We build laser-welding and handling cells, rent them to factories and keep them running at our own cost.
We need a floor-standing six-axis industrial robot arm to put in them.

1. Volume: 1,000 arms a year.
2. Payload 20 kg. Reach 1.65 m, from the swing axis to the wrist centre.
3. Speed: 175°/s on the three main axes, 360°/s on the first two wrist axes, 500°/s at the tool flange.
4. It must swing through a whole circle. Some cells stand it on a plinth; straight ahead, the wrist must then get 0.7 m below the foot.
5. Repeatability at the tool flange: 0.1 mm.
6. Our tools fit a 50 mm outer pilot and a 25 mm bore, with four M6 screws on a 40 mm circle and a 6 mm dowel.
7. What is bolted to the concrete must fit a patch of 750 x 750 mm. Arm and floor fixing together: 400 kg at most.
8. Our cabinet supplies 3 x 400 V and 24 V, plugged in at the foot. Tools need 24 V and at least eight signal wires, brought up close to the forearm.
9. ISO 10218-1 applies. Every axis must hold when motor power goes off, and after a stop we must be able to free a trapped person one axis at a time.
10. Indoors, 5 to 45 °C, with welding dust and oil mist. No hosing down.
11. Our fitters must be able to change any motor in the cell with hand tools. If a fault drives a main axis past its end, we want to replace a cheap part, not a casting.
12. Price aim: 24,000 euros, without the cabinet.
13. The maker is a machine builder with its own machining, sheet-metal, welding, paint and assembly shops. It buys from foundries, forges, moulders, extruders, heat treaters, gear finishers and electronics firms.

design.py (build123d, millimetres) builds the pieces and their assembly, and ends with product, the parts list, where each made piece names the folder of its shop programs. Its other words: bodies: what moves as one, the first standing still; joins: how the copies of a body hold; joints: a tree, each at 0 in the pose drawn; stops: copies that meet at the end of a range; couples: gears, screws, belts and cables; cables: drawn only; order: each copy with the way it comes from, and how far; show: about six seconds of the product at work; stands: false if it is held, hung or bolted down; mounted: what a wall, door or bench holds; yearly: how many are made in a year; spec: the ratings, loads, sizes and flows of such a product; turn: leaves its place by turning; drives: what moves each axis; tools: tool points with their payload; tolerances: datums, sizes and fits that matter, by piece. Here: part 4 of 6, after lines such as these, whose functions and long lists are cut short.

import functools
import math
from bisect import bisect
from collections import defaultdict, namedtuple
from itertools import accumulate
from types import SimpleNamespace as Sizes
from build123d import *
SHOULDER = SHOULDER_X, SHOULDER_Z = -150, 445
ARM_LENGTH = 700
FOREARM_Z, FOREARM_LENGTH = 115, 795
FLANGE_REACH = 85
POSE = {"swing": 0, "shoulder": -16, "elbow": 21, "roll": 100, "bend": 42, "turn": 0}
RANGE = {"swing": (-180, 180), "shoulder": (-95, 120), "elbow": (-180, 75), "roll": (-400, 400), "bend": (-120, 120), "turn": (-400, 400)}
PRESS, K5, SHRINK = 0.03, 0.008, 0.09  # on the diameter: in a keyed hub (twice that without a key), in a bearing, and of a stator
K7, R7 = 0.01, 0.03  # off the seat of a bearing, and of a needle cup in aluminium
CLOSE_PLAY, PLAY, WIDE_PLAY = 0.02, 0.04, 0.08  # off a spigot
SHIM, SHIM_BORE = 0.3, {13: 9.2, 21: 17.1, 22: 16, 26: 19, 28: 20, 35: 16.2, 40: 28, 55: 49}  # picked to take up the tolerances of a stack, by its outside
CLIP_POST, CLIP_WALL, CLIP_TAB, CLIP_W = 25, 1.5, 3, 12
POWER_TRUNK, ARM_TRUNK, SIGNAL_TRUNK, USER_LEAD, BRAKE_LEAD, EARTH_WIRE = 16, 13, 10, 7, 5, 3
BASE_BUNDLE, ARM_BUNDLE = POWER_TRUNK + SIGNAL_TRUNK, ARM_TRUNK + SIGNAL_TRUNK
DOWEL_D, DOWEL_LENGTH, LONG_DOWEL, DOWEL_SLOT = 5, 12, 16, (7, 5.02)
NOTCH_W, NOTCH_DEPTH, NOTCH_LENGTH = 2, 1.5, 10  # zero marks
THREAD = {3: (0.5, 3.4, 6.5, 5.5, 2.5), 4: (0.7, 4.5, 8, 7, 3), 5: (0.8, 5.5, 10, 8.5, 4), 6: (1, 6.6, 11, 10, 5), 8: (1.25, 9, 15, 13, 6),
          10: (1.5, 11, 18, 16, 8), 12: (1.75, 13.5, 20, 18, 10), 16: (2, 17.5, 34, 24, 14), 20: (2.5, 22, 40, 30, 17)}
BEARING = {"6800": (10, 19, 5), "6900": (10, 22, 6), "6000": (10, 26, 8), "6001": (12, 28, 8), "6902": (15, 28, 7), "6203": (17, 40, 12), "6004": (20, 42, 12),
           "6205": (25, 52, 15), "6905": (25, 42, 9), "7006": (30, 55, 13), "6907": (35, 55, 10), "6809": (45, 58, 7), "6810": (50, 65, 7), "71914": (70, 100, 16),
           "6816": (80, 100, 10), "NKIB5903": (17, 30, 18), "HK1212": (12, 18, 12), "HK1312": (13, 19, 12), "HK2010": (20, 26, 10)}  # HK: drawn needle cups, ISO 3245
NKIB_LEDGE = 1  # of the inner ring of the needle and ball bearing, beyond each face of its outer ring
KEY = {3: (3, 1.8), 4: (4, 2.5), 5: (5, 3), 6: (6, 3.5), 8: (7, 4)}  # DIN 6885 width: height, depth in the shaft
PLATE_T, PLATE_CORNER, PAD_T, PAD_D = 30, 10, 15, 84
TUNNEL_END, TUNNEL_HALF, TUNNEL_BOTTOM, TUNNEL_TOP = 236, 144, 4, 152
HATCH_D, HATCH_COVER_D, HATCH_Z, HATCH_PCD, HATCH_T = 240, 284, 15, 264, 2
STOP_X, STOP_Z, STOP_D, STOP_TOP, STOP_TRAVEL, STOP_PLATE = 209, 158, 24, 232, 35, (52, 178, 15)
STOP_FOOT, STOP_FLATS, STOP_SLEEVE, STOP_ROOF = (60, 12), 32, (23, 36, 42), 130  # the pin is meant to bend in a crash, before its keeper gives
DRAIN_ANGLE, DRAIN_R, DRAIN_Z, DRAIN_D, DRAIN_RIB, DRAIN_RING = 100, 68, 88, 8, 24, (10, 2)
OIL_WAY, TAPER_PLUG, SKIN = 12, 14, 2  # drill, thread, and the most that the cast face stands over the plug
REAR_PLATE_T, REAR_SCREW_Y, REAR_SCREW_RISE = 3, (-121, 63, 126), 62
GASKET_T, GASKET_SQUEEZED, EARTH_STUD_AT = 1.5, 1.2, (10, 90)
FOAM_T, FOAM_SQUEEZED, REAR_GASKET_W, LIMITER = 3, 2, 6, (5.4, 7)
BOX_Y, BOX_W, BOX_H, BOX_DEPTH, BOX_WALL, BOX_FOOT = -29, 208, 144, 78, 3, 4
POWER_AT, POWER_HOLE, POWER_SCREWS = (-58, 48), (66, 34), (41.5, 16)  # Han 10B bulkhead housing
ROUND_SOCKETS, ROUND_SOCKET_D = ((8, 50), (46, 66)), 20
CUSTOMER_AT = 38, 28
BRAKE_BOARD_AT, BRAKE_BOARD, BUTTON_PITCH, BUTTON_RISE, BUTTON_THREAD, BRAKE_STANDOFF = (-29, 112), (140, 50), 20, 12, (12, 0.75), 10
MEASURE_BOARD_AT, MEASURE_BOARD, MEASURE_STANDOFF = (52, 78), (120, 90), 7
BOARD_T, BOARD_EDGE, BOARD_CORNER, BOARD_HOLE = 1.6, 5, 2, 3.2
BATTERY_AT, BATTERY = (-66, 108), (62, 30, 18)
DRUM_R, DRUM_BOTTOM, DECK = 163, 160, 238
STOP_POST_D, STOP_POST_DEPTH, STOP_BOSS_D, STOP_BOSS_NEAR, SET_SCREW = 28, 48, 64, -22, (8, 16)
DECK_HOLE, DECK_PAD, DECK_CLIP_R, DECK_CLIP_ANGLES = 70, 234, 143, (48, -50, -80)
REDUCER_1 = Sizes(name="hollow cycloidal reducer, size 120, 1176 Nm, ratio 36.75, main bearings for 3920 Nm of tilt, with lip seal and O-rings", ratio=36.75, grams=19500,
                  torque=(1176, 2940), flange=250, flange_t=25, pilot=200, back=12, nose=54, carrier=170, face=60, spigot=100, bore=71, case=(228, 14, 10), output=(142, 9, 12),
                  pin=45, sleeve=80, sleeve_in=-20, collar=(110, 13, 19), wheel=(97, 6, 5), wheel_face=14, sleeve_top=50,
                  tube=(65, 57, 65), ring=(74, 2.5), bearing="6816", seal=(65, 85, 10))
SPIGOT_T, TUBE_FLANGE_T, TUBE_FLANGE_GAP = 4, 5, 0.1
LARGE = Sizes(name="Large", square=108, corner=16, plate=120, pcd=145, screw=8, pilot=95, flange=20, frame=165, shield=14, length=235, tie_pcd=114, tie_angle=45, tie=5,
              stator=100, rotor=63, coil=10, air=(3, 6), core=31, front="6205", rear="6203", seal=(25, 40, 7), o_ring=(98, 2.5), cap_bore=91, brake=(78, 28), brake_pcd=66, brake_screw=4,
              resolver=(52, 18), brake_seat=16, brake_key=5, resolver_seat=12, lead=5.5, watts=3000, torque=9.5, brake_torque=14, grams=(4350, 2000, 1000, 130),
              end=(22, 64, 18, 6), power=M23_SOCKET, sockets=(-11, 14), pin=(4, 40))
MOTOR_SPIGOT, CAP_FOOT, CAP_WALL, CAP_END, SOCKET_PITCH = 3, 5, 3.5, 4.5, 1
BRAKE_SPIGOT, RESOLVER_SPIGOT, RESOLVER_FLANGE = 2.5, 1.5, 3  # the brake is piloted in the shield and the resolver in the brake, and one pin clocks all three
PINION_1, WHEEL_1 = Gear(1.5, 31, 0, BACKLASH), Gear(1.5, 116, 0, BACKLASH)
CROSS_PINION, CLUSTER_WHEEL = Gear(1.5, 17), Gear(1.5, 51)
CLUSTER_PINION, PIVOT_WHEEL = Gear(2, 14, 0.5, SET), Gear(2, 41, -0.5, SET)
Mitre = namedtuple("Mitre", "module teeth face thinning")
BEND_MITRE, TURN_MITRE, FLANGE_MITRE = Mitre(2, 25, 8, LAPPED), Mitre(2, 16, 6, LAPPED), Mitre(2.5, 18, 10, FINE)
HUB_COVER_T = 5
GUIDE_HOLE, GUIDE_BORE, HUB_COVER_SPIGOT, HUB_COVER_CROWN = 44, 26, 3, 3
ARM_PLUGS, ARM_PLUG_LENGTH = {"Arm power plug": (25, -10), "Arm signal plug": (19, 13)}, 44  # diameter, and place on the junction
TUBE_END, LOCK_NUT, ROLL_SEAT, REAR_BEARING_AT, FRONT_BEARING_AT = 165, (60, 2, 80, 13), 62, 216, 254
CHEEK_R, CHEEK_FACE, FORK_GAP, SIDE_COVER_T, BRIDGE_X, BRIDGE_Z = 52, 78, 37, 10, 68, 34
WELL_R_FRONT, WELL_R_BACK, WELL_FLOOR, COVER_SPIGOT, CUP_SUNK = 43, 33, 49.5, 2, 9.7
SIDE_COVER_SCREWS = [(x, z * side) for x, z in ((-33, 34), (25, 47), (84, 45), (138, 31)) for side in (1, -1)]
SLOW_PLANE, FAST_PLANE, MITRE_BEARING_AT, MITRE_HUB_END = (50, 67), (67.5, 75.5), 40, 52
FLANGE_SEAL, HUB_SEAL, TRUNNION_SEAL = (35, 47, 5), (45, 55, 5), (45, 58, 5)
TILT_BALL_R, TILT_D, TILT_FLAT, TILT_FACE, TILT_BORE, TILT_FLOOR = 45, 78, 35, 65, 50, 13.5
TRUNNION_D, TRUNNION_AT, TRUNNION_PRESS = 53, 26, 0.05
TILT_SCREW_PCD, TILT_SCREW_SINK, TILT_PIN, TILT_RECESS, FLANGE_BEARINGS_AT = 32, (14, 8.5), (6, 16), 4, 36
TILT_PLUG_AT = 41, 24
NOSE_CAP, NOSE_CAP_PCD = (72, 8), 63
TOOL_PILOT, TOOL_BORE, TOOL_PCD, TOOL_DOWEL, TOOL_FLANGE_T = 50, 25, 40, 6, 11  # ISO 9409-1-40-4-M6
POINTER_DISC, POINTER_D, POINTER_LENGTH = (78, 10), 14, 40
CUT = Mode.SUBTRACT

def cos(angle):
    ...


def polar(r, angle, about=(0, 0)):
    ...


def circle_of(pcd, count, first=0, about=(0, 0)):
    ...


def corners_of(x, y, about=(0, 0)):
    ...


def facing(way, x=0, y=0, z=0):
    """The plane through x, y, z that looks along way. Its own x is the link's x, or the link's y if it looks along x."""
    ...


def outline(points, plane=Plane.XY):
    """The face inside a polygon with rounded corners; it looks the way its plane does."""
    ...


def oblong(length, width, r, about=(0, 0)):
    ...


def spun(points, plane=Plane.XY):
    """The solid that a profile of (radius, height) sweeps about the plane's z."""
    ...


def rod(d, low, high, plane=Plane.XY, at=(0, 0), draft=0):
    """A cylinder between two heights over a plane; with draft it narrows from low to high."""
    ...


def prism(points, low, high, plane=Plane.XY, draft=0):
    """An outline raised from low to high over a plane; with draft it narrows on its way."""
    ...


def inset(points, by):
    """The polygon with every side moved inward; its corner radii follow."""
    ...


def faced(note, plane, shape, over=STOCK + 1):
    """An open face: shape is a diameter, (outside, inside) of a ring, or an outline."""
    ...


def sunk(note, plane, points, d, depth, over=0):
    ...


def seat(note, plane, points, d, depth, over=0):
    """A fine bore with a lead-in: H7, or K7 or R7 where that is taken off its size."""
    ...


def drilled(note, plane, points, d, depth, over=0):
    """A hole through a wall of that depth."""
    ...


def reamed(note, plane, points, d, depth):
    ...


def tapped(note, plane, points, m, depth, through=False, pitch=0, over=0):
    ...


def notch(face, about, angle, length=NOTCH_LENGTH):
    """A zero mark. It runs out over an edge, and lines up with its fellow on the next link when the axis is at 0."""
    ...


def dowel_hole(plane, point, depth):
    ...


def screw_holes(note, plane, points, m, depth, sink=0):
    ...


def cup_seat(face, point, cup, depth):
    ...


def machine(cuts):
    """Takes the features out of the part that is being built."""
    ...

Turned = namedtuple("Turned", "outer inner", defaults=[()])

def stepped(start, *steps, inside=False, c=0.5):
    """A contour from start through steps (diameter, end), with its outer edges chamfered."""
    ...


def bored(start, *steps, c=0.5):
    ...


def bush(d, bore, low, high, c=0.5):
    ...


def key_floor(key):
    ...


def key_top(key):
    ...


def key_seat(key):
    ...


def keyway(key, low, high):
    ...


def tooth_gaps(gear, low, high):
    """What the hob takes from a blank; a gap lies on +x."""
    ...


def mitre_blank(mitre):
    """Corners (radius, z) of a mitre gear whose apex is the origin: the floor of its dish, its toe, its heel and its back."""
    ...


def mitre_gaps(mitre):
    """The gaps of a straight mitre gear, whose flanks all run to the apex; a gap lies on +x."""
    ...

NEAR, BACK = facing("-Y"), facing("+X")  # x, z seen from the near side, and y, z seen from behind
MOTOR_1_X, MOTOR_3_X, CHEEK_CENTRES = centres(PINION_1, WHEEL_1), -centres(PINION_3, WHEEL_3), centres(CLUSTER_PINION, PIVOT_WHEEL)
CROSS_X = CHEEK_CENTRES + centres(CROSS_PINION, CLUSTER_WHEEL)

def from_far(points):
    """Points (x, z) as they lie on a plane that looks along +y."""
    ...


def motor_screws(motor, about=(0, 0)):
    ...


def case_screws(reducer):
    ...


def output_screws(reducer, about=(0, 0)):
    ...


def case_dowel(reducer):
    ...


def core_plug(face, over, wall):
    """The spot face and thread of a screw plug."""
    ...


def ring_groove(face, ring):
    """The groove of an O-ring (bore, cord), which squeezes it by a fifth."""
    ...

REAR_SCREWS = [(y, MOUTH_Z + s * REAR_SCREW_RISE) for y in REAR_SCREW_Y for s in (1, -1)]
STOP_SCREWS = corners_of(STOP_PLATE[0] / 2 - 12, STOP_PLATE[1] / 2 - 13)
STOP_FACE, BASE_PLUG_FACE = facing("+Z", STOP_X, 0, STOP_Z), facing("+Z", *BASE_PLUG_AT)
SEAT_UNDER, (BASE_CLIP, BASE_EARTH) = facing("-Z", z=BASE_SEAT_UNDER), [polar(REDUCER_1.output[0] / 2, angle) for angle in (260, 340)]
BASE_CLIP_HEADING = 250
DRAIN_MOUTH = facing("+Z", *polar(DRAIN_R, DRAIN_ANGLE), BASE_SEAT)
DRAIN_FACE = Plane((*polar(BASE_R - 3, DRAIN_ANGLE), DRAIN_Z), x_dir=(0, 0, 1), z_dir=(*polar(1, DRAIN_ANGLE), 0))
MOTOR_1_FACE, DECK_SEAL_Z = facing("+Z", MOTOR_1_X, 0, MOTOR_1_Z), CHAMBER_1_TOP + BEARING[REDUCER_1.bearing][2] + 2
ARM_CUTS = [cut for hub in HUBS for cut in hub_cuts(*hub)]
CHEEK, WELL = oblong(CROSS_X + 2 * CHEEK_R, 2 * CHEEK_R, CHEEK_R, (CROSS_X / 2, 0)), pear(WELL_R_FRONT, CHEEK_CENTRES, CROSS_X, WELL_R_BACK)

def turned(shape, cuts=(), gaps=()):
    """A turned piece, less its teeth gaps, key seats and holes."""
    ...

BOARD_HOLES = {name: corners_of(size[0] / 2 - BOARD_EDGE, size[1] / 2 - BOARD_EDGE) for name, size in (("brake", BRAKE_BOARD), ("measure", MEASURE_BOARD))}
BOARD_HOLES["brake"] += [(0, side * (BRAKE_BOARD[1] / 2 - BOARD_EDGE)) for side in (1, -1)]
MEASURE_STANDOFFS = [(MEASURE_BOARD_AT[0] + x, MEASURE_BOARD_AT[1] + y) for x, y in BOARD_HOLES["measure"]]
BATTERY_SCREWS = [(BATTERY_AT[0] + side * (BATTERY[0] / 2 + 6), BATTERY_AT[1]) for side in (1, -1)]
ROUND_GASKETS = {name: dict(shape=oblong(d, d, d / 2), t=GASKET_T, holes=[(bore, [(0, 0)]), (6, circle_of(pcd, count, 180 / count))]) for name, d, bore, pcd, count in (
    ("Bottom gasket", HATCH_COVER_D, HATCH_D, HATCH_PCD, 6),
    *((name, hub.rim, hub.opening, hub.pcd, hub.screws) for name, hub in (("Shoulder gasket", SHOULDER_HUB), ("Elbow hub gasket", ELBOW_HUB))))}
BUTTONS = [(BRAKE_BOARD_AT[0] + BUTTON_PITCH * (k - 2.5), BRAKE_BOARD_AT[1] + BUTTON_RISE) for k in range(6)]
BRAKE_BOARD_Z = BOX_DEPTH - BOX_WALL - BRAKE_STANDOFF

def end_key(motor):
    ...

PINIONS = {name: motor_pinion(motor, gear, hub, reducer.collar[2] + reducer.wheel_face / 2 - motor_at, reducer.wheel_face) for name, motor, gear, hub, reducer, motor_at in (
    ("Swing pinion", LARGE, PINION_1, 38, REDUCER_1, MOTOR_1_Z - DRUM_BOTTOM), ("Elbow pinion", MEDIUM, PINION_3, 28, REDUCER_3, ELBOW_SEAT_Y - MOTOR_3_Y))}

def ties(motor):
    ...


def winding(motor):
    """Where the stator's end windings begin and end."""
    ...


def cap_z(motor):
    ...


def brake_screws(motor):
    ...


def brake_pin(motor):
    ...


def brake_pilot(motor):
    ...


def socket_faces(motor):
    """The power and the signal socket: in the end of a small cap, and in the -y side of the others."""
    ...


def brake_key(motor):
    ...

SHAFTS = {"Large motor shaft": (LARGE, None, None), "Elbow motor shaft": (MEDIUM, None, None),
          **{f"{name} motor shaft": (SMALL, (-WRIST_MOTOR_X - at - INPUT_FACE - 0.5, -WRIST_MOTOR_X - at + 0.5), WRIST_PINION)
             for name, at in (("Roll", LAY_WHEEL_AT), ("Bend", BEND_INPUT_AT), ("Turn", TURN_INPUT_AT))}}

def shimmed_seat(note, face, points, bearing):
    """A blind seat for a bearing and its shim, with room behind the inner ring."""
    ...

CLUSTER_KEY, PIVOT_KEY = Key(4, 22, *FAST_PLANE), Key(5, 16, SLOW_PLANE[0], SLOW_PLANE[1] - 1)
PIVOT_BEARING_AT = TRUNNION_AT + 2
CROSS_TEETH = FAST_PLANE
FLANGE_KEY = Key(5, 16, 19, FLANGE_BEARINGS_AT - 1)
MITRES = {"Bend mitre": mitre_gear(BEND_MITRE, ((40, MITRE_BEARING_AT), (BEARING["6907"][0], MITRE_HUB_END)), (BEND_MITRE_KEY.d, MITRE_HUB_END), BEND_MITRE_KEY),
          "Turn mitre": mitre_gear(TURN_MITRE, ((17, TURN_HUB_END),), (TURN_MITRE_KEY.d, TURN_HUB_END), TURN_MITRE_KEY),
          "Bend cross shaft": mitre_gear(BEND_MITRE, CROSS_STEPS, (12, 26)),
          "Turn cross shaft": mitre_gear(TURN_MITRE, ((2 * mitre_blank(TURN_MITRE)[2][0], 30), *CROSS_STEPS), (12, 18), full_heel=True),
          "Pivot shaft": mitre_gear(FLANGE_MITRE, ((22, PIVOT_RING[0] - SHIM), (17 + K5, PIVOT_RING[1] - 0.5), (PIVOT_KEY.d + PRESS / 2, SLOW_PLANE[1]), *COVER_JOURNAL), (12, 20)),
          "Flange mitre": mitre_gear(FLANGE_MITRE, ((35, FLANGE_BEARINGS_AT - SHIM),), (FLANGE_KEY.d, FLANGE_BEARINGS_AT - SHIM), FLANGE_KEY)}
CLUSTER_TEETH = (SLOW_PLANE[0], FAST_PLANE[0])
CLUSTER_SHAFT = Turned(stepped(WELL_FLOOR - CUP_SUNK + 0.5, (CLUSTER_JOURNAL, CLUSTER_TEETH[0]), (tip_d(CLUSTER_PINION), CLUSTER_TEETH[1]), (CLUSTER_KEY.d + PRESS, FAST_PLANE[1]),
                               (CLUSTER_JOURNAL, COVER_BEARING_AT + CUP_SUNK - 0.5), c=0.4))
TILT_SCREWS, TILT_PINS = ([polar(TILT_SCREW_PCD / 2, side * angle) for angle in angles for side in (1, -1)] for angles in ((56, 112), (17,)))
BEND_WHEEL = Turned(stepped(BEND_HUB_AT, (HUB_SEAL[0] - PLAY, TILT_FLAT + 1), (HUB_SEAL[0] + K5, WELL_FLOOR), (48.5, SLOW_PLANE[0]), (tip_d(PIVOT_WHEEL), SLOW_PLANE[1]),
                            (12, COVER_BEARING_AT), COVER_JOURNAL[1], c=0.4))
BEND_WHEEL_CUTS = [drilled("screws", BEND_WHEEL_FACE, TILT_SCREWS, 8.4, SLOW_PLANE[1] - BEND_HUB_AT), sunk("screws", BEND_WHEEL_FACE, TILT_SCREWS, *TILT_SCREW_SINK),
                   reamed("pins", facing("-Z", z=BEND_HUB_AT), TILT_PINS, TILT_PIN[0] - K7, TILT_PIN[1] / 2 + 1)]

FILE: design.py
# The seat in the trunnion is ground to size, and closes to K7 as the trunnion is pressed into the tilt housing.
TRUNNION = Turned(stepped(TRUNNION_AT, (TRUNNION_D + TRUNNION_PRESS, TILT_FLAT), (TRUNNION_SEAL[0] + K5, WELL_FLOOR)),
                  bored(TRUNNION_AT, (BEARING["NKIB5903"][1], PIVOT_BEARING_AT + BEARING["NKIB5903"][2]), (26, WELL_FLOOR)))
TILT_BLANK = Turned([(16, -TILT_BALL_R + 2), (TILT_BALL_R, -TILT_BALL_R + 2, 28), (TILT_BALL_R, -12), (TILT_BALL_R, 20, 30), (TILT_D / 2, 42, 40), (TILT_D / 2, TILT_FACE - 1), (TILT_D / 2 - 1, TILT_FACE)],
                    [(0, TILT_FLOOR), (TILT_BORE / 2, TILT_FLOOR), *bored(TILT_FLOOR, (TILT_BORE, FLANGE_BEARINGS_AT), (BEARING["7006"][1] - K7, TILT_FACE))[2:]])
TILT_RIGHT, TILT_LEFT = facing("+X", TILT_FLAT), Plane((-TILT_FLAT, 0, 0), x_dir=(0, 0, -1), z_dir=(-1, 0, 0))
TILT_CUTS = [faced("flat", TILT_RIGHT, corners_of(34, 56, (0, 11)), 11), sunk("room for the pivot's mitre", TILT_RIGHT, [(0, 0)], TILT_BORE, TILT_FLAT - TILT_FLOOR),
             seat("trunnion", TILT_RIGHT, [(0, 0)], TRUNNION_D, TILT_FLAT - TRUNNION_AT), faced("flat", TILT_LEFT, corners_of(56, 34, (-11, 0)), 11),
             seat("hub of the bend wheel", TILT_LEFT, [(0, 0)], HUB_SEAL[0], TILT_RECESS), tapped("bend wheel", TILT_LEFT.offset(-TILT_RECESS), TILT_SCREWS, 8, 15),
             reamed("pins", TILT_LEFT.offset(-TILT_RECESS), TILT_PINS, TILT_PIN[0], TILT_PIN[1] / 2 + 1), notch(TILT_LEFT, (3 - TILT_FACE, 0), 0, 2 * NOTCH_LENGTH)]
TILT_PLUG_FACE = facing("-Y", 0, -TILT_PLUG_AT[0], TILT_PLUG_AT[1])
TILT_PLUG_CUTS = core_plug(TILT_PLUG_FACE, 5, TILT_PLUG_AT[0] - TILT_BORE / 2 + 1)
NOSE_CAP_SCREWS = circle_of(NOSE_CAP_PCD, 4, 45)
TILT_NOSE_CUTS = [tapped("nose cap", facing("+Z", z=TILT_FACE), NOSE_CAP_SCREWS, 4, 10), sunk("room for the end screw", facing("+Z", z=TILT_FLOOR), [(0, 0)], 12, 2)]
FLANGE_SHOULDER, NOSE_END = FLANGE_BEARINGS_AT + 2 * BEARING["7006"][2], TILT_FACE + NOSE_CAP[1]
NOSE_RING = Turned(stepped(FLANGE_SHOULDER + SHIM, (BEARING["7006"][1] - WIDE_PLAY, TILT_FACE), (NOSE_CAP[0], NOSE_END)),
                   bored(FLANGE_SHOULDER + SHIM, (43, NOSE_END - FLANGE_SEAL[2]), (FLANGE_SEAL[1], NOSE_END)))
NOSE_RING_CUTS = [*screw_holes("screws", facing("+Z", z=NOSE_END), NOSE_CAP_SCREWS, 4, NOSE_CAP[1]), notch(facing("+Z", z=NOSE_END), (0, NOSE_CAP[0] / 2 - 3), 90)]
FLANGE_TIP = mitre_blank(FLANGE_MITRE)[0][1] + 0.3
TOOL_FLANGE = Turned(stepped(FLANGE_TIP, (FLANGE_KEY.d + PRESS, FLANGE_BEARINGS_AT + 1), (BEARING["7006"][0] + K5, FLANGE_SHOULDER), (FLANGE_SEAL[0], FLANGE_REACH - TOOL_FLANGE_T),
                             (TOOL_PILOT - CLOSE_PLAY, FLANGE_REACH)), [(0, FLANGE_REACH - 6), (TOOL_BORE / 2, FLANGE_REACH - 6), *bored(FLANGE_REACH - 6, (TOOL_BORE, FLANGE_REACH))[2:]])
TOOL_FACE, TOOL_SCREWS = facing("+Z", z=FLANGE_REACH), circle_of(TOOL_PCD, 4, 45)
TOOL_FLANGE_CUTS = [tapped("tool", TOOL_FACE, TOOL_SCREWS, 6, TOOL_FLANGE_T, through=True), reamed("tool dowel", TOOL_FACE, [(TOOL_PCD / 2, 0)], TOOL_DOWEL, 7),
                    tapped("end screw", facing("-Z", z=FLANGE_TIP), [(0, 0)], 5, 13), notch(facing("+Y", y=TOOL_PILOT / 2), (0, TOOL_FLANGE_T - FLANGE_REACH), 90)]
POINTER = Turned([*stepped(-4, (TOOL_BORE - PLAY, 0), (POINTER_DISC[0], POINTER_DISC[1]), (POINTER_D, POINTER_LENGTH - 12), c=1)[:-2], (POINTER_D / 2, POINTER_LENGTH - 12), (1, POINTER_LENGTH)])
POINTER_CUTS = screw_holes("screws", facing("+Z", z=POINTER_DISC[1]), TOOL_SCREWS, 6, POINTER_DISC[1], 6)


def make_mitre(name):
    gear = MITRES[name]
    more = [keyway(gear.key, *gear.ends)] if gear.key else [key_seat(PIVOT_KEY)] if name == "Pivot shaft" else [tooth_gaps(CROSS_PINION, *CROSS_TEETH)]
    return turned(gear.shape, gaps=[*mitre_gaps(gear.mitre), *more])


def make_cluster_shaft():
    return turned(CLUSTER_SHAFT, gaps=[tooth_gaps(CLUSTER_PINION, *CLUSTER_TEETH), key_seat(CLUSTER_KEY)])


def make_bend_wheel():
    return turned(BEND_WHEEL, BEND_WHEEL_CUTS, [tooth_gaps(PIVOT_WHEEL, *SLOW_PLANE)])


def make_trunnion():
    return turned(TRUNNION)


def make_tilt_housing():
    return turned(TILT_BLANK, TILT_CUTS + TILT_NOSE_CUTS + TILT_PLUG_CUTS)


def make_nose_cap():
    return turned(NOSE_RING, NOSE_RING_CUTS)


def make_tool_flange():
    return turned(TOOL_FLANGE, TOOL_FLANGE_CUTS, [key_seat(FLANGE_KEY)])


def make_pointer():
    return turned(POINTER, POINTER_CUTS)


SIDE_COVER_EDGE, SIDE_COVER_AXES, SIDE_COVER_UNDER = 4, [(0, 0), (CROSS_X, 0)], facing("-Z", z=-COVER_SPIGOT)
SIDE_COVER_CUTS = [*shimmed_seat("bearings", SIDE_COVER_UNDER, SIDE_COVER_AXES, "6000"), cup_seat(SIDE_COVER_UNDER, (CHEEK_CENTRES, 0), "HK2010", CUP_SUNK),
                   *screw_holes("screws", facing("+Z", z=SIDE_COVER_T), SIDE_COVER_SCREWS, 4, SIDE_COVER_T, 4.5)]


def make_side_cover():
    with BuildPart() as cover:
        extrude(outline(CHEEK), SIDE_COVER_T)
        fillet(cover.faces().sort_by(Axis.Z)[-1].edges(), SIDE_COVER_EDGE)
        extrude(outline(inset(WELL, PLAY / 2)), -COVER_SPIGOT)
        machine(SIDE_COVER_CUTS)
    return cover.part


# ---------------------------------------------------------------- bought parts
def hexagon(af, low, high):
    return prism(circle_of(af / cos(30), 6), low, high)


def shank(m, length):
    return [(0, -length), (m / 2 - 0.4, -length), (m / 2, 0.4 - length), (m / 2, 0)]


def make_screw(m, length):
    _, _, _, head, key = THREAD[m]
    with BuildPart() as screw:
        add(spun([*shank(m, length), (head / 2, 0), (head / 2, 0.9 * m), (head / 2 - 0.1 * m, m), (0, m)]))
        add(hexagon(key, 0.45 * m, m), mode=CUT)
    return screw.part


def make_button_screw(m, length):
    r, high, key = {4: 3.8, 5: 4.75, 10: 8.75}[m], 0.55 * m, {4: 2.5, 5: 3, 10: 6}[m]
    with BuildPart() as screw:
        add(spun([*shank(m, length), (r, 0), (r, 0.15 * high), (0.8 * r, 0.75 * high, r / 2), (0.45 * r + 0.3, high), (0, high)]))
        add(hexagon(key, 0.35 * high, high), mode=CUT)
    return screw.part


def make_set_screw():
    m, length = SET_SCREW
    with BuildPart() as screw:
        add(spun([(0, -length), (m / 2 - 1.25, -length), (m / 2, 1.25 - length), (m / 2, 0), (0, 0)]))
        add(hexagon(m / 2, -5, 0), mode=CUT)
    return screw.part


def make_tapping_screw():
    return turned(Turned([(0.6, -9.5), (1.45, -8), (1.45, 0), (2.8, 0), (2.8, 1.4), (1.8, 2.4)]))


def make_foot_bolt():
    with BuildPart() as bolt:
        add(spun([*shank(16, 60), (0, 0)]))
        add(hexagon(24, 0, 10))
    return bolt.part


def make_nut(m, af, high):
    with BuildPart() as nut:
        add(hexagon(af, 0, high))
        add(rod(m, 0, high), mode=CUT)
    return nut.part


def make_ring(bore, d, t):
    return turned(bush(d, bore, 0, t, 0))


def make_anchor():
    return turned(bush(16, 0, -PLATE_T - 32, 0))


def make_dowel(d, length):
    return turned(bush(d, 0, 0, length))


def make_key(width, length):
    with BuildPart() as key:
        extrude(outline(oblong(width, length, width / 2)), KEY[width][0])
    return key.part


def make_bearing(name, inner):
    d, outside, w = BEARING[name]
    between, ledge = d + 0.32 * (outside - d), NKIB_LEDGE * name.startswith("NKIB")
    return turned(bush(between, d, -ledge, w + ledge, 0.3) if inner else bush(outside, between + 0.5, 0, w, 0.3))


def make_needle_cup(name):
    d, outside, w = BEARING[name]
    return turned(bush(outside, d + PLAY, 0, w, 0.3))


def make_seal(d, outside, w):
    r, rim = d / 2, outside / 2
    with BuildPart() as seal:
        add(spun([(r, 0), (rim - 0.4, 0), (rim, 0.4), (rim, w - 0.4), (rim - 0.4, w), (rim - 1.4, w), (rim - 1.4, 1.5), (r + 1.4, 1.5), (r + 1.4, w - 1), (r, w - 1.6)]))
    return seal.part


def make_o_ring(bore, cord):
    with BuildPart() as ring:
        Torus((bore + cord) / 2, cord / 2)
    return ring.part


def make_oil_plug():
    with BuildPart() as plug:
        add(spun([*shank(12, 12), (8.5, 0), (8.5, 2.5), (8, 3), (0, 3)]))
        add(hexagon(6, -3, 3), mode=CUT)
    return plug.part


def make_taper_plug():
    with BuildPart() as plug:
        add(spun([*shank(TAPER_PLUG, 8), (0, 0)]))
        add(hexagon(7, -5, 0), mode=CUT)
    return plug.part


def make_shim(d):
    return make_ring(SHIM_BORE[d], d - 0.2, SHIM)


def make_clip_post():
    with BuildPart() as post:
        add(hexagon(8, 0, CLIP_POST))
        add(spun([*shank(5, 8), (0, 0)]))
        add(rod(5, CLIP_POST - 10, CLIP_POST), mode=CUT)
    return post.part


def clip_eye(d):
    """The middle of a cable in its clip, which is screwed down along z and lets the cable run along x."""
    return d / 2 + CLIP_WALL + 5.5, d / 2 + CLIP_WALL


def make_cable_clip(d):
    with BuildPart() as clip:
        add(rod(d + 2 * CLIP_WALL, -CLIP_W / 2, CLIP_W / 2, BACK, clip_eye(d)))
        add(prism(corners_of(CLIP_W / 2, clip_eye(d)[0] / 2 + 3, (0, clip_eye(d)[0] / 2 - 3)), 0, CLIP_TAB))
        add([rod(d, -CLIP_W, CLIP_W, BACK, clip_eye(d)), rod(THREAD[5][1], 0, CLIP_TAB)], mode=CUT)
    return clip.part


def make_earth_terminal():
    with BuildPart() as terminal:
        add(rod(10, 0, 1))
        add(prism(corners_of(3.5, 2, (3.5, 0)), 0, 1))
        add(prism(corners_of(0.5, 1.5, (6.5, 0)), 0, 3))
        add(rod(4.4, 6, 12, BACK, (0, 4.5)))
        add(rod(5.3, 0, 1), mode=CUT)
    return terminal.part


def make_earth_stud():
    return turned(bush(5, 0, 0, 12, 0))


# where each lead passes a grommet, by its diameter
DECK_WAYS = {POWER_TRUNK: (-2, -8), SIGNAL_TRUNK: (-4, 11), USER_LEAD: (-17, 1), BRAKE_LEAD: (13, 4)}


def make_deck_grommet():
    r = DECK_HOLE / 2
    shape = Turned([(r - 1, -12), (r + 0.5, -10), (r + 0.5, 0), (r + 5, 0), (r + 5, 3), (r + 3, 4)])
    return turned(shape, [drilled("leads", facing("+Z", z=4), [way], lead, 16) for lead, way in DECK_WAYS.items()])


def make_cable_guide():
    """Its mouths are flared, and the harness turns in its bore."""
    r, bore, low = GUIDE_HOLE / 2, GUIDE_BORE / 2, -HUB_COVER_SPIGOT - HUB_COVER_T - HUB_COVER_CROWN
    return turned(Turned([(r - 1, low), (r + 0.5, low + 2), (r + 0.5, 0), (r + 5, 0), (r + 5, 3), (r + 3, 4)], [(bore + 5, low), (bore, low + 6, 6), (bore, -1, 4), (bore + 4, 4)]))


def make_brake_button():
    """Its face lies sunk in a guard ring."""
    low, m = -BOX_WALL - BRAKE_STANDOFF, BUTTON_THREAD[0]
    return turned(Turned(stepped(low, (m - 2, low + 4), (m, 0), (17, 5)), [(0, 3), (5.5, 3), (5.5, 5)]))


def make_lock_nut():
    m, _, d, t = LOCK_NUT
    return turned(bush(d, m, 0, t, 1), gaps=[Rot(0, 0, 90 * k) * prism(corners_of(3, 3.5, (d / 2, 0)), 0, t) for k in range(4)])


def make_stator(motor):
    (low, high), coil, r, bore = winding(motor), motor.coil, (motor.stator + SHRINK) / 2, motor.rotor / 2 + 0.5
    return turned(Turned([(r - 4, low), (r - 2, low + 2), (r - 2, low + coil), (r, low + coil), (r, high - coil), (r - 2, high - coil), (r - 2, high - 2), (r - 4, high)],
                         [(bore + 2, low), (bore + 2, low + coil), (bore, low + coil), (bore, high - coil), (bore + 2, high - coil), (bore + 2, high)]))


def make_rotor(motor):
    low, high = winding(motor)
    return turned(bush(motor.rotor, motor.core, low + motor.coil, high - motor.coil))


def make_brake(motor, disc):
    (d, length), low, key = motor.brake, cap_z(motor), brake_key(motor)
    hub, rim = motor.brake_seat + 2.4 * motor.brake_key, motor.brake_pcd - motor.brake_screw - 5
    if disc:
        shape = Turned(stepped(low + 1, (hub, low + 3), (rim, low + 6), (hub, key.high + 1), c=0.3), bored(low + 1, (motor.brake_seat, key.high + 1)))
        return turned(shape, gaps=[keyway(key, low, key.high + 1)])
    top, foot = low + length, low - BRAKE_SPIGOT
    shape = Turned(stepped(foot, (brake_pilot(motor) - CLOSE_PLAY, low), (d, top)),
                   bored(foot, (2 * key_top(key) + 1, low), (hub + 1, low + 2.8), (rim + 1, low + 6.2), (hub + 1, top - RESOLVER_SPIGOT - 0.2), (motor.resolver[0], top), c=0))
    return turned(shape, brake_holes(motor, top, length))


def brake_holes(motor, top, depth):
    face = facing("+Z", z=top)
    return [*screw_holes("screws", face, brake_screws(motor), motor.brake_screw, depth), drilled("pin", face, [brake_pin(motor)], motor.pin[0], depth)]


def make_resolver(motor, rotor):
    (d, length), low = motor.resolver, cap_z(motor) + motor.brake[1]
    if rotor:
        return turned(bush(0.6 * d, motor.resolver_seat, low + 4, low + length - 2))
    foot = low - RESOLVER_SPIGOT
    shape = Turned(stepped(foot, (d - CLOSE_PLAY, low), (motor.brake[0], low + RESOLVER_FLANGE), (d, low + length)), bored(foot, (0.6 * d + 1, low + length)))
    return turned(shape, brake_holes(motor, low + RESOLVER_FLANGE, RESOLVER_FLANGE))


def make_motor_socket(socket):
    return turned(Turned(stepped(-5, (socket.thread, 0), (socket.d, 4), (socket.d - 3, 7), (socket.d, socket.reach - 8), (socket.d - 4, socket.reach))))


def make_arm_plug(name):
    d = ARM_PLUGS[name][0]
    return turned(Turned(stepped(-10, (d - 5, 0), (d, ARM_PLUG_LENGTH - 16), (d - 4, ARM_PLUG_LENGTH))))


def make_round_socket():
    return turned(Turned(stepped(-16, (ROUND_SOCKET_D, 0), (28, 4), (23, 12), (28, 32), (22, 48), (15, 58), c=1)))


def make_customer_socket():
    return turned(Turned(stepped(-16, (ROUND_SOCKET_D, 0), (28, 4), (23, 8), (26, 20), c=1)))


def make_user_socket():
    return turned(Turned(stepped(-14, (ROUND_SOCKET_D, 0), (46, 5), (40, 14), (16, 34), c=1.5)))


def make_power_socket():
    with BuildPart() as socket:
        add(prism(oblong(POWER_HOLE[0] - 1, POWER_HOLE[1] - 1, 3), -14, 0))
        add(prism(oblong(93, 43, 4), 0, 4))
        add(prism(oblong(73, 43, 6), 4, 26))
        add(prism(oblong(71, 41, 8), 26, 62, draft=5))
        add(rod(28, 62, 76))
        machine(screw_holes("screws", facing("+Z", z=4), corners_of(*POWER_SCREWS), 4, 4))
    return socket.part


def make_junction(size, screws, plugs=()):
    length, width, high = size
    with BuildPart() as junction:
        add(prism(oblong(length, width, 6), 0, high))
        fillet(junction.faces().sort_by(Axis.Z)[-1].edges(), 3)
        machine([*screw_holes("screws", facing("+Z", z=high), screws, 5, high, high - 8), *(sunk("socket", facing("+Z", z=high), [(x, 0)], d - 5, 10) for d, x in plugs)])
    return junction.part


def make_battery():
    length, width, high = BATTERY
    with BuildPart() as battery:
        add(prism(oblong(length + 22, width, 4), 0, 2))
        add(prism(oblong(length, width, 4), 0, high))
        machine(screw_holes("screws", facing("+Z", z=2), [(x - BATTERY_AT[0], 0) for x, _ in BATTERY_SCREWS], 3, 2))
    return battery.part


def make_reducer_case(reducer):
    r, (_, _, m) = reducer, reducer.case
    nose = r.case[0] - THREAD[m][3] - 4
    shape = Turned(stepped(-r.nose, (nose, -r.flange_t), (r.flange, 0), (r.pilot - WIDE_PLAY, r.back), c=1), bored(-r.nose, (r.carrier + 1, r.back)))
    return turned(shape, [drilled("screws", Plane.XY, case_screws(r), THREAD[m][1], r.flange_t), dowel_hole(Plane.XY, case_dowel(r), 6.5)])


def output_threads(reducer):
    return tapped("output", facing("-Z", z=-reducer.face), output_screws(reducer), reducer.output[2], 2 * reducer.output[2])

def make_reducer_carrier(reducer):
    r, low = reducer, -reducer.face - SPIGOT_T
    inner = bored(low, (r.bore, r.sleeve_in - 1), (r.sleeve + 1, r.back)) if r.bore else [(0, r.sleeve_in - 1), (r.sleeve / 2 + 0.5, r.sleeve_in - 1), (r.sleeve / 2 + 0.5, r.back)]
    end = facing("-Z", z=low if r.bore else -r.face)
    cuts = [output_threads(r), dowel_hole(end, (r.pin, 0), 6.5), *([ring_groove(end, r.ring)] if r.bore else [])]
    if r is REDUCER_1:
        cuts.append(drilled("oil way", facing("+Z", z=r.back), [polar(DRAIN_R, DRAIN_ANGLE)], DRAIN_D, r.back + r.face))
    return turned(Turned(stepped(low, (r.spigot - PLAY, -r.face), (r.carrier, r.back), c=1), inner), cuts)


def collar_threads(reducer):
    (pcd, count, m), (_, low, high) = reducer.wheel, reducer.collar
    return tapped("centre wheel", facing("+Z", z=high), circle_of(pcd, count), m, high - low, through=True)


def make_reducer_input(reducer):
    r = reducer
    if r.bore:
        d, low, high = r.collar
        return turned(Turned(stepped(r.sleeve_in, (r.sleeve, low), (d, high), (r.sleeve + K5, r.sleeve_top)), bored(r.sleeve_in, (r.tube[0] + 2, r.sleeve_top))), [collar_threads(r)])
    d, reach, shoulder, _ = LARGE.end
    floor, bore = r.sleeve_top - reach + shoulder - 1, d - PRESS
    shape = Turned(stepped(r.sleeve_in, (r.sleeve, r.sleeve_top)), [(0, floor), (bore / 2, floor), *bored(floor, (bore, r.sleeve_top))[2:]])
    return turned(shape, gaps=[keyway(end_key(LARGE), floor, r.sleeve_top)])


# ---------------------------------------------------------------- where each piece goes, and in which order
BASE = Pos(0, 0, PLATE_T + PAD_T)
FRAME = BASE * Rot(0, 0, POSE["swing"])
LOWER = FRAME * Pos(SHOULDER_X, 0, SHOULDER_Z) * Rot(0, -POSE["shoulder"], 0)
ELBOW = LOWER * Pos(0, 0, ARM_LENGTH) * Rot(0, -POSE["elbow"], 0)
FOREARM = ELBOW * Pos(0, 0, FOREARM_Z) * Rot(POSE["roll"], 0, 0)
WRIST = FOREARM * Pos(-FOREARM_LENGTH, 0, 0)
TILT = WRIST * Rot(0, POSE["bend"], 0) * facing("-X").location
FLANGE = TILT * Rot(0, 0, POSE["turn"])
OVER = Rot(180, 0, 0)

placed, bodies, bought, motors = defaultdict(list), defaultdict(list), {}, {}
joins, joints, couples, drives = [], [], [], []
BEARING_KINDS = {**dict.fromkeys(("6809", "6810", "6816", "6905", "6907"), "ball bearing {}"), "6800": "sealed ball bearing {} 2RS, clearance C3", "7006": "angular-contact ball bearing {}, matched pair",
                 "71914": "angular-contact ball bearing {}, flush ground", "NKIB5903": "combined needle roller and ball bearing {}"}


def at(frame, plane, point=(0, 0), z=0):
    return frame * plane.location * Pos(*point, z)


def world(place, point=(0, 0, 0)):
    return [round(v, 3) for v in (place * Pos(*point)).position]


def heading(place, way=(0, 0, 1)):
    return [round(v, 6) for v in ((place * Pos(*way)).position - place.position).normalized()]


def screw_length(grip, m, bite=1.3):
    """The standard length that comes nearest to biting so many diameters."""
    return min((6, 8, 10, 12, 16, *range(20, 71, 5), *range(80, 181, 10)), key=lambda length: abs(length - grip - bite * m))


def thread(d, pitch, low, high, male=True, point=(0, 0)):
    return {"male": male, "d": d, "pitch": pitch, "from": [*point, high], "to": [*point, low]}


def threads_of(cut):
    return [{"male": False, "d": cut.d, "pitch": cut.pitch, "from": world(cut.plane.location, (*p, 0)), "to": world(cut.plane.location, (*p, -cut.depth))} for p in cut.points]


class Bench:
    """A group of pieces that is built aside, step by step. A piece comes along its own z: from above (1) or from below (-1)."""

    def __init__(self, name=None):
        self.name, self.steps = name, []

    def copy(self, name, body, place, on=None):
        """on: the copy that it is pressed onto or into."""
        placed[name].append(place)
        copy = f"{name}-{len(placed[name])}"
        bodies[body].append(copy)
        if on:
            joins.append([copy, on, "press"])
        return copy

    def step(self, copies, place, way, travel, *before):
        """before: the moves that bring it in line first, given from its place outward."""
        way, before = heading(place, (0, 0, way) if isinstance(way, int) else way), [move for move in before if move]
        move = {"path": [[travel * v for v in way], *before]} if before else {"from": way, "travel": travel}
        self.steps.append({"put": copies, **(move if self.steps else {})})

    def fit(self, name, body, place, way=1, travel=120, on=None, before=None):
        copy = self.copy(name, body, place, on)
        self.step([copy], place, way, travel, before)
        return copy

    def several(self, name, body, place, points, way=1, travel=60, on=None, sideways=0):
        """sideways: how far out from the axis each one comes, before it is in line."""
        copies = [self.copy(name, body, place * Pos(*point), on) for point in points]
        if sideways:
            for copy, point in zip(copies, points):
                self.step([copy], place, way, travel, [sideways * v for v in heading(place, (*point, 0))])
        else:
            self.step(copies, place, way, travel)

    def mount(self, other, place, way=1, travel=150, before=None):
        self.steps.append({"group": other.name, "steps": other.steps})
        self.step(["@" + other.name], place, way, travel, before)

    def screws(self, m, length, body, place, points, button=False, sideways=0, travel=0):
        name = f"{'Button screw' if button else 'Screw'} M{m}x{length}"
        bought[name] = {"bought": f"{'ISO7380' if button else 'ISO4762'} M{m}x{length}"}
        self.several(name, body, place, points, 1, travel or length + 12, sideways=sideways)

    def key(self, key, body, place):
        name = f"Key {key.width}x{key.high - key.low:g}"
        bought[name] = {"bought": f"parallel key DIN 6885 A {key.width}x{KEY[key.width][0]}x{key.high - key.low:g}", "material": "steel C45", "finish": "steel"}
        return self.fit(name, body, at(place, facing("+X"), (0, (key.low + key.high) / 2), key_floor(key)), 1, 12)

    def bearing(self, name, place, shaft, housing, way=1, travel=100, before=None):
        """shaft and housing: (body, copy); the copy may be None where the ring is shut in or joined later."""
        rings = []
        for ring, (body, other) in (("inner", shaft), ("outer", housing)):
            kind = BEARING_KINDS.get(name, "BEARING {}").format(name)
            bought[f"Bearing {name} {ring}"] = {"bought": kind, **({"material": "bearing steel 100Cr6", "finish": "steel"} if name in BEARING_KINDS else {})}
            rings.append(self.copy(f"Bearing {name} {ring}", body, place, other))
        self.step(rings, place, way, travel, before)
        return rings

    def shim(self, bearing, body, place, way=1, travel=30):
        """A shim on the outer ring of the bearing that stands at place."""
        _, d, w = BEARING[bearing]
        self.shim_ring(d, body, place * Pos(0, 0, w), way, travel)

    def shim_ring(self, d, body, place, way=1, travel=30):
        bought[f"Shim {d}"] = {"bought": f"shim ring {SHIM_BORE[d]} x {d} x {SHIM}, picked at assembly", "material": "steel", "finish": "steel"}
        self.fit(f"Shim {d}", body, place, way, travel)

    def cup(self, name, body, place, housing, way=1, travel=60):
        bought[f"Needle cup {name}"] = {"bought": f"drawn cup needle roller bearing {name}", "material": "bearing steel 100Cr6", "finish": "steel"}
        self.fit(f"Needle cup {name}", body, place, way, travel, housing)

    def o_ring(self, name, ring, body, face, travel=30):
        bought[name] = {"bought": "ORING {}x{}".format(*ring)}
        self.fit(name, body, face * Pos(0, 0, -0.4 * ring[1]), 1, travel)

    def clip(self, d, body, place, post=True, hanging=False, travel=70, before=()):
        """A cable clip, on a post or without. Gives the place of the cable in it."""
        top = place * Pos(0, 0, CLIP_POST * post)
        tab = top * Pos(0, 0, CLIP_TAB) * OVER if hanging else top
        bought[f"Cable clip {d}"] = {"bought": f"rubber-lined P-clip DIN 3016, {d} x {CLIP_W}", "material": "steel", "finish": "zinc steel", "grams": 10}
        if post:
            self.fit("Clip post", body, place, 1, 90)
        self.step([self.copy(f"Cable clip {d}", body, tab)], tab, -1 if hanging else 1, travel, *before)
        self.screws(5, 10, body, top * Pos(0, 0, CLIP_TAB), [(0, 0)])
        return tab * Pos(0, *clip_eye(d))

    def earth(self, body, place):
        self.fit("Earth terminal", body, place, 1, 90)
        self.screws(5, 10, body, place * Pos(0, 0, 1), [(0, 0)])
        return place

    def seal(self, sizes, body, place, housing, way=1, travel=60):
        name = "Seal {}x{}x{}".format(*sizes)
        bought[name] = {"bought": "lip seal DIN 3760 A {}x{}x{} FKM".format(*sizes), "material": "rubber FKM", "finish": "brown rubber"}
        return self.fit(name, body, place, way, travel, housing)


def hinge(name, on, moves, place, way=(0, 0, 1)):
    joints.append({"name": name, "type": "hinge", "on": on, "moves": moves, "at": world(place), "axis": heading(place, way),
                   **({"range": [end - POSE[name] for end in RANGE[name]]} if name in RANGE else {})})


def meshed(first, gear, second, mate):
    """The second place, turned about its z so that the teeth mesh, and the turns of the second gear for one of the first."""
    angles, tangents = [], []
    for own, other in ((first, second), (second, first)):
        toward = (own.inverse() * other * Pos(0, 0, 50 * isinstance(gear, Mitre))).position
        angles.append(math.degrees(math.atan2(toward.Y, toward.X)))
        tangents.append(Vector(heading(own, (*polar(1, angles[-1] + 90), 0))))
    sense = round(tangents[0].dot(tangents[1]))
    phase = 0.5 + sense * angles[0] * gear.teeth / 360
    return second * Rot(0, 0, (angles[1] - phase * 360 / mate.teeth) % (360 / mate.teeth)), sense * gear.teeth / mate.teeth


def couple(follows, drive, ratio, follower, driver, **more):
    couples.append({"follows": follows, "drive": drive, "ratio": ratio, "between": [follower, driver], **more})


def build_motor(number, shaft_name, body, place, spin, gear=None):
    """One servo motor. place: its mounting face; spin: the same, turned as its shaft stands. gear: name and place of the gear on its shaft.
    The gear is warmed and pushed on while the shaft's rear end is bare and stands on the press, so that no force passes a bearing; it stays with the motor."""
    motor, rotor = SHAFTS[shaft_name][0], f"motor {number}"
    size, low, volts = motor.name, cap_z(motor), "3 x 400 V"
    for name, text, material, finish, grams in (
            (f"{size} stator", f"frameless servo motor {motor.stator} mm, {volts} {motor.watts} W, {motor.torque} Nm, with thermistor", "copper", "copper", motor.grams[0]),
            (f"{size} rotor", f"frameless servo motor {motor.stator} mm, {volts} {motor.watts} W, {motor.torque} Nm, with thermistor", "steel", "steel", motor.grams[1]),
            (f"{size} brake", f"spring-applied brake 24 V, {motor.brake_torque} Nm", "steel", "zinc steel", round(0.9 * motor.grams[2])),
            (f"{size} brake disc", f"spring-applied brake 24 V, {motor.brake_torque} Nm", "steel", "blackened steel", round(0.1 * motor.grams[2])),
            (f"{size} resolver", f"frameless resolver {motor.resolver[0]} mm, 3 to 7 V, 10 kHz, ratio 0.5", "steel", "steel", round(0.7 * motor.grams[3])),
            (f"{size} resolver rotor", f"frameless resolver {motor.resolver[0]} mm, 3 to 7 V, 10 kHz, ratio 0.5", "steel", "copper", round(0.3 * motor.grams[3]))):
        bought[name] = {"bought": text, "material": material, "finish": finish, "grams": grams}
    bench, inner, outer = Bench(f"servo {number}"), Bench(f"rotor {number}"), Bench(f"stator {number}")
    flange = bench.fit(f"{size} motor flange", body, place)
    front_at = motor.flange + MOTOR_SPIGOT - BEARING[motor.front][2]
    bench.seal(motor.seal, body, place * Pos(0, 0, front_at - 0.5) * OVER, flange, -1)
    shaft = inner.fit(shaft_name, rotor, spin)
    magnets = inner.fit(f"{size} rotor", rotor, spin, 1, motor.length, shaft)
    inner.bearing(motor.front, place * Pos(0, 0, front_at), (rotor, shaft), (body, flange), -1)
    rear = inner.bearing(motor.rear, place * Pos(0, 0, motor.frame - MOTOR_SPIGOT), (rotor, shaft), (body, None))
    bench.mount(inner, place, 1, 110)
    if gear:
        bench.key(end_key(motor), rotor, spin)
        gear = bench.fit(gear[0], rotor, gear[1], -1, 60, shaft)
    frame = outer.fit(f"{size} motor frame", body, place)
    stator = outer.fit(f"{size} stator", body, place, 1, motor.frame, frame)
    bench.mount(outer, place, 1, motor.length)
    bench.shim(motor.rear, body, place * Pos(0, 0, motor.frame - MOTOR_SPIGOT), 1, 80)
    shield = bench.fit(f"{size} motor shield", body, place)
    joins.append([rear[1], shield, "press"])
    bench.key(brake_key(motor), rotor, spin)
    bench.step([bench.copy(f"{size} brake", body, place), bench.copy(f"{size} brake disc", rotor, spin)], place, 1, 70)
    bench.step([bench.copy(f"{size} resolver", body, place), bench.copy(f"{size} resolver rotor", rotor, spin, shaft)], place, 1, 40)
    grip = motor.brake[1] + RESOLVER_FLANGE
    bought[f"{size} brake pin"] = {"bought": "ISO2338 {}x{}".format(*motor.pin)}
    bench.fit(f"{size} brake pin", body, place * Pos(*brake_pin(motor), low + grip - motor.pin[1]), 1, motor.pin[1] + 20, shield)
    bench.screws(motor.brake_screw, screw_length(grip, motor.brake_screw, 2.2), body, place * Pos(0, 0, low + grip), brake_screws(motor))
    bench.fit(f"{size} motor cap", body, place, 1, 80)
    length = screw_length(low + CAP_FOOT - motor.flange, motor.tie, 2.5)
    name = f"Tie screw M{motor.tie}x{length}"
    bought[name] = {"bought": f"through bolt M{motor.tie} x {length}, hexagon socket", "material": "steel", "finish": "zinc steel",
                    "threads": [thread(motor.tie, THREAD[motor.tie][0], -length, 20 - length)]}
    bench.several(name, body, place * Pos(0, 0, low + CAP_FOOT), ties(motor), 1, length + 12)
    for name, face in zip(("Large power socket" if motor is LARGE else "Motor power socket", "Motor signal socket"), socket_faces(motor)):
        bench.fit(name, body, at(place, face), 1, 20)
    bench.o_ring(f"{size} O-ring", motor.o_ring, body, place * OVER, 130)
    hinge(rotor, body, rotor, place)
    motors[number] = Sizes(bench=bench, shaft=shaft, gear=gear, by=[stator, magnets], place=place, body=body, sizes=motor, rotor=rotor)
    return motors[number]


def mount_motor(bench, motor, travel):
    size = motor.sizes
    bench.mount(motor.bench, motor.place, 1, travel)
    bench.screws(size.screw, {8: 35, 6: 25, 4: 20}[size.screw], motor.body, motor.place * Pos(0, 0, size.flange), motor_screws(size))


def build_reducer(number, reducer, body, place, link, output, gear=None):
    """A reducer with its case on body and its carrier on link; a hollow one with its centre wheel and the wheel's bearing. The input gear of a solid one comes with its motor."""
    bench, turning, names = Bench(f"reducer {number}"), f"centre {number}", [f"Reducer {number} {part}" for part in ("case", "carrier", "input")]
    for name, share, cuts in zip(names, (0.38, 0.58, 0.04), ([], [output_threads(reducer)], [collar_threads(reducer)] if gear else [])):
        bought[name] = {"bought": reducer.name, "material": "alloy steel 42CrMo4", "finish": "grey paint" if name == names[0] else "steel", "grams": round(share * reducer.grams),
                        "threads": [t for cut in cuts for t in threads_of(cut)]}
    case, carrier, *sleeve = (bench.copy(*row) for row in zip(names[:3 if gear else 2], (body, link, turning), (place, output, place)))
    bench.step([case, carrier, *sleeve], place, 1, 0)
    bench.fit("Dowel", body, place * Pos(*case_dowel(reducer), -DOWEL_LENGTH / 2), 1, 20, case)
    dowel, below = ("Long dowel", SPIGOT_T + (TUBE_FLANGE_T + LONG_DOWEL) / 2) if reducer.bore else ("Dowel", DOWEL_LENGTH / 2)  # a long one stands through the flange of the cable tube
    bench.fit(dowel, link, output * Pos(reducer.pin, 0, -reducer.face - below), -1, 20, carrier)
    out = Sizes(bench=bench, case=case, carrier=carrier, place=place, sizes=reducer, body=body)
    if gear:
        out.sleeve = sleeve[0]
        bench.o_ring(f"Tube O-ring {number}", reducer.ring, link, at(output, facing("-Z", z=-reducer.face - SPIGOT_T)))
        (pcd, count, m), top = reducer.wheel, reducer.collar[2] + reducer.wheel_face
        out.wheel = bench.fit(f"Centre wheel {number}", turning, place, 1, 50)
        bench.screws(m, screw_length(reducer.wheel_face, m, 1), turning, place * Pos(0, 0, top), circle_of(pcd, count))
        out.ring = bench.bearing(reducer.bearing, place * Pos(0, 0, reducer.sleeve_top - BEARING[reducer.bearing][2]), (turning, out.sleeve), (body, None), 1, 30)[1]
        hinge(turning, body, turning, place)
    return out


def mount_reducer(bench, reducer, housing):
    size, m = reducer.sizes, reducer.sizes.case[2]
    bench.mount(reducer.bench, reducer.place, -1, 130)
    bench.screws(m, screw_length(size.flange_t, m, 1.6), reducer.body, reducer.place * Pos(0, 0, -size.flange_t) * OVER, case_screws(size))
    if size.bore:
        joins.append([reducer.ring, housing, "press"])


def drive(axis, motor, ratio, speed, limit, **more):
    """Rated and peak torque come from the motor, its gearing at 85 per cent, and what the last stage bears."""
    rated = motor.sizes.torque * abs(ratio) * 0.85
    drives.append({"joint": axis, "by": motor.by, "rated": round(min(rated, limit[0])), "peak": round(min(3 * rated, limit[1])), "speed": speed, "brake": True, **more})


hinge("swing", "base", "frame", BASE)
hinge("shoulder", "frame", "lower arm", LOWER, (0, -1, 0))
hinge("elbow", "lower arm", "elbow", ELBOW, (0, -1, 0))
hinge("roll", "elbow", "forearm", FOREARM, (1, 0, 0))
hinge("bend", "forearm", "tilt", WRIST, (0, 1, 0))
hinge("turn", "tilt", "flange", FLANGE)
floor, foot, turret, lower_arm, upper_arm, wrist = Bench(), Bench("foot"), Bench("turret"), Bench("lower arm"), Bench("upper arm"), Bench("wrist")

# ---- the frame, with reducer 1
plate_on_floor = floor.fit("Floor plate", "base", Pos())
frame = turret.fit("Frame", "frame", FRAME)
turret.seal(REDUCER_1.seal, "frame", FRAME * Pos(0, 0, DECK_SEAL_Z + REDUCER_1.seal[2]) * OVER, frame, 1, 90)
reducer_1 = build_reducer(1, REDUCER_1, "frame", FRAME * Pos(0, 0, DRUM_BOTTOM), "base", BASE * Pos(0, 0, DRUM_BOTTOM), WHEEL_1)
mount_reducer(turret, reducer_1, frame)

# ---- the base
base = foot.fit("Base", "base", BASE)
foot.fit("Oil plug", "base", at(BASE, BASE_PLUG_FACE), 1, 30)
foot.fit("Taper plug", "base", at(BASE, DRAIN_FACE), 1, 20)
foot.o_ring("Drain O-ring", DRAIN_RING, "base", at(BASE, DRAIN_MOUTH))
foot.fit("Cable tube 1", "base", BASE * Pos(0, 0, DRUM_BOTTOM), 1, 100)
stop_pin = foot.fit("Stop pin", "stop pin", at(BASE, STOP_FACE, z=-STOP_FOOT[1] - 0.2), 1, 20)
keeper = foot.fit("Stop keeper", "base", at(BASE, STOP_FACE), 1, 90)
foot.screws(10, 30, "base", at(BASE, STOP_FACE, z=STOP_PLATE[2]), STOP_SCREWS, button=True)
foot.fit("Stop sleeve", "stop pin", at(BASE, STOP_FACE, z=STOP_PLATE[2] + 1), 1, 70, stop_pin)
foot.mount(turret, BASE, 1, 200)
foot.screws(12, 40, "base", at(BASE, SEAT_UNDER), from_far(output_screws(REDUCER_1)))
base_eye = foot.clip(BASE_BUNDLE, "base", at(BASE, SEAT_UNDER, *from_far([BASE_CLIP])) * Rot(0, 0, -BASE_CLIP_HEADING)) * OVER
base_earth = foot.earth("base", at(BASE, SEAT_UNDER, *from_far([BASE_EARTH])))
foot.fit("Bottom gasket", "base", at(BASE, facing("-Z", z=HATCH_Z)), 1, 40)
foot.fit("Bottom cover", "base", at(BASE, facing("-Z", z=HATCH_Z), z=GASKET_SQUEEZED), 1, 40)
foot.screws(5, 12, "base", at(BASE, facing("-Z", z=HATCH_Z), z=GASKET_SQUEEZED + HATCH_T), circle_of(HATCH_PCD, 6, 30), button=True)

PANEL_AT, rear_panel, box = at(BASE, facing("+X", TUNNEL_END)), Bench("rear panel"), Bench("box")
PANEL_FACE = PANEL_AT * Pos(0, 0, REAR_PLATE_T)
BOX_AT = PANEL_FACE * Pos(0, 0, FOAM_SQUEEZED)
panel = rear_panel.fit("Rear plate", "base", PANEL_AT)
rear_panel.several("Standoff", "base", PANEL_FACE * OVER, from_far(MEASURE_STANDOFFS), -1, 20, panel)
rear_panel.fit("Earth stud", "base", PANEL_AT * Pos(*EARTH_STUD_AT), -1, 20, panel)
panel_earth = PANEL_FACE * Pos(*EARTH_STUD_AT) * Rot(0, 0, 180)
rear_panel.fit("Earth terminal", "base", panel_earth, 1, 20)
rear_panel.fit("Nut M5", "base", panel_earth * Pos(0, 0, 1), 1, 20)
MEASURE_AT = PANEL_AT * Pos(*MEASURE_BOARD_AT, -MEASURE_STANDOFF) * OVER
rear_panel.fit("Measurement board", "base", MEASURE_AT, 1, 20)
rear_panel.screws(3, 6, "base", MEASURE_AT * Pos(0, 0, BOARD_T), BOARD_HOLES["measure"])
BATTERY_PLACE = PANEL_AT * Pos(*BATTERY_AT) * OVER
rear_panel.fit("Battery", "base", BATTERY_PLACE, 1, 30)
rear_panel.screws(3, 5, "base", PANEL_AT * Pos(0, 0, -2) * OVER, from_far(BATTERY_SCREWS))
BOX_LID = BOX_AT * Pos(0, 0, BOX_DEPTH)
box.several("Limiter", "base", PANEL_FACE, REAR_SCREWS[:4], -1, 20, box.fit("Connector box", "base", BOX_AT))
box.fit("Power socket", "base", BOX_LID * Pos(*POWER_AT), 1, 30)
box.screws(4, 12, "base", BOX_LID * Pos(0, 0, 4), corners_of(*POWER_SCREWS, POWER_AT))
box.several("Nut M4", "base", BOX_LID * Pos(0, 0, -BOX_WALL) * OVER, from_far(corners_of(*POWER_SCREWS, POWER_AT)), 1, 90)
box.several("Round socket", "base", BOX_LID, ROUND_SOCKETS, 1, 30)
box.fit("Customer socket", "base", BOX_LID * Pos(*CUSTOMER_AT), 1, 30)
box.several("Nut M20", "base", BOX_LID * Pos(0, 0, -BOX_WALL) * OVER, from_far([*ROUND_SOCKETS, CUSTOMER_AT]), 1, 90)
box.several("Brake button", "base", BOX_LID, BUTTONS, 1, 30)
box.several("Button nut", "base", BOX_LID * Pos(0, 0, -BOX_WALL) * OVER, from_far(BUTTONS), 1, 90)
BRAKE_AT = BOX_AT * Pos(*BRAKE_BOARD_AT, BRAKE_BOARD_Z - BOARD_T)
box.fit("Brake board", "base", BRAKE_AT, -1, 80)
box.several("Tapping screw", "base", BRAKE_AT * OVER, BOARD_HOLES["brake"], 1, 80)
foot.fit("Rear gasket", "base", PANEL_AT * Pos(0, 0, -FOAM_SQUEEZED), 1, 20)
foot.mount(rear_panel, PANEL_AT, 1, 120)
foot.fit("Box gasket", "base", PANEL_FACE, 1, 20)
foot.mount(box, PANEL_AT, 1, 120)
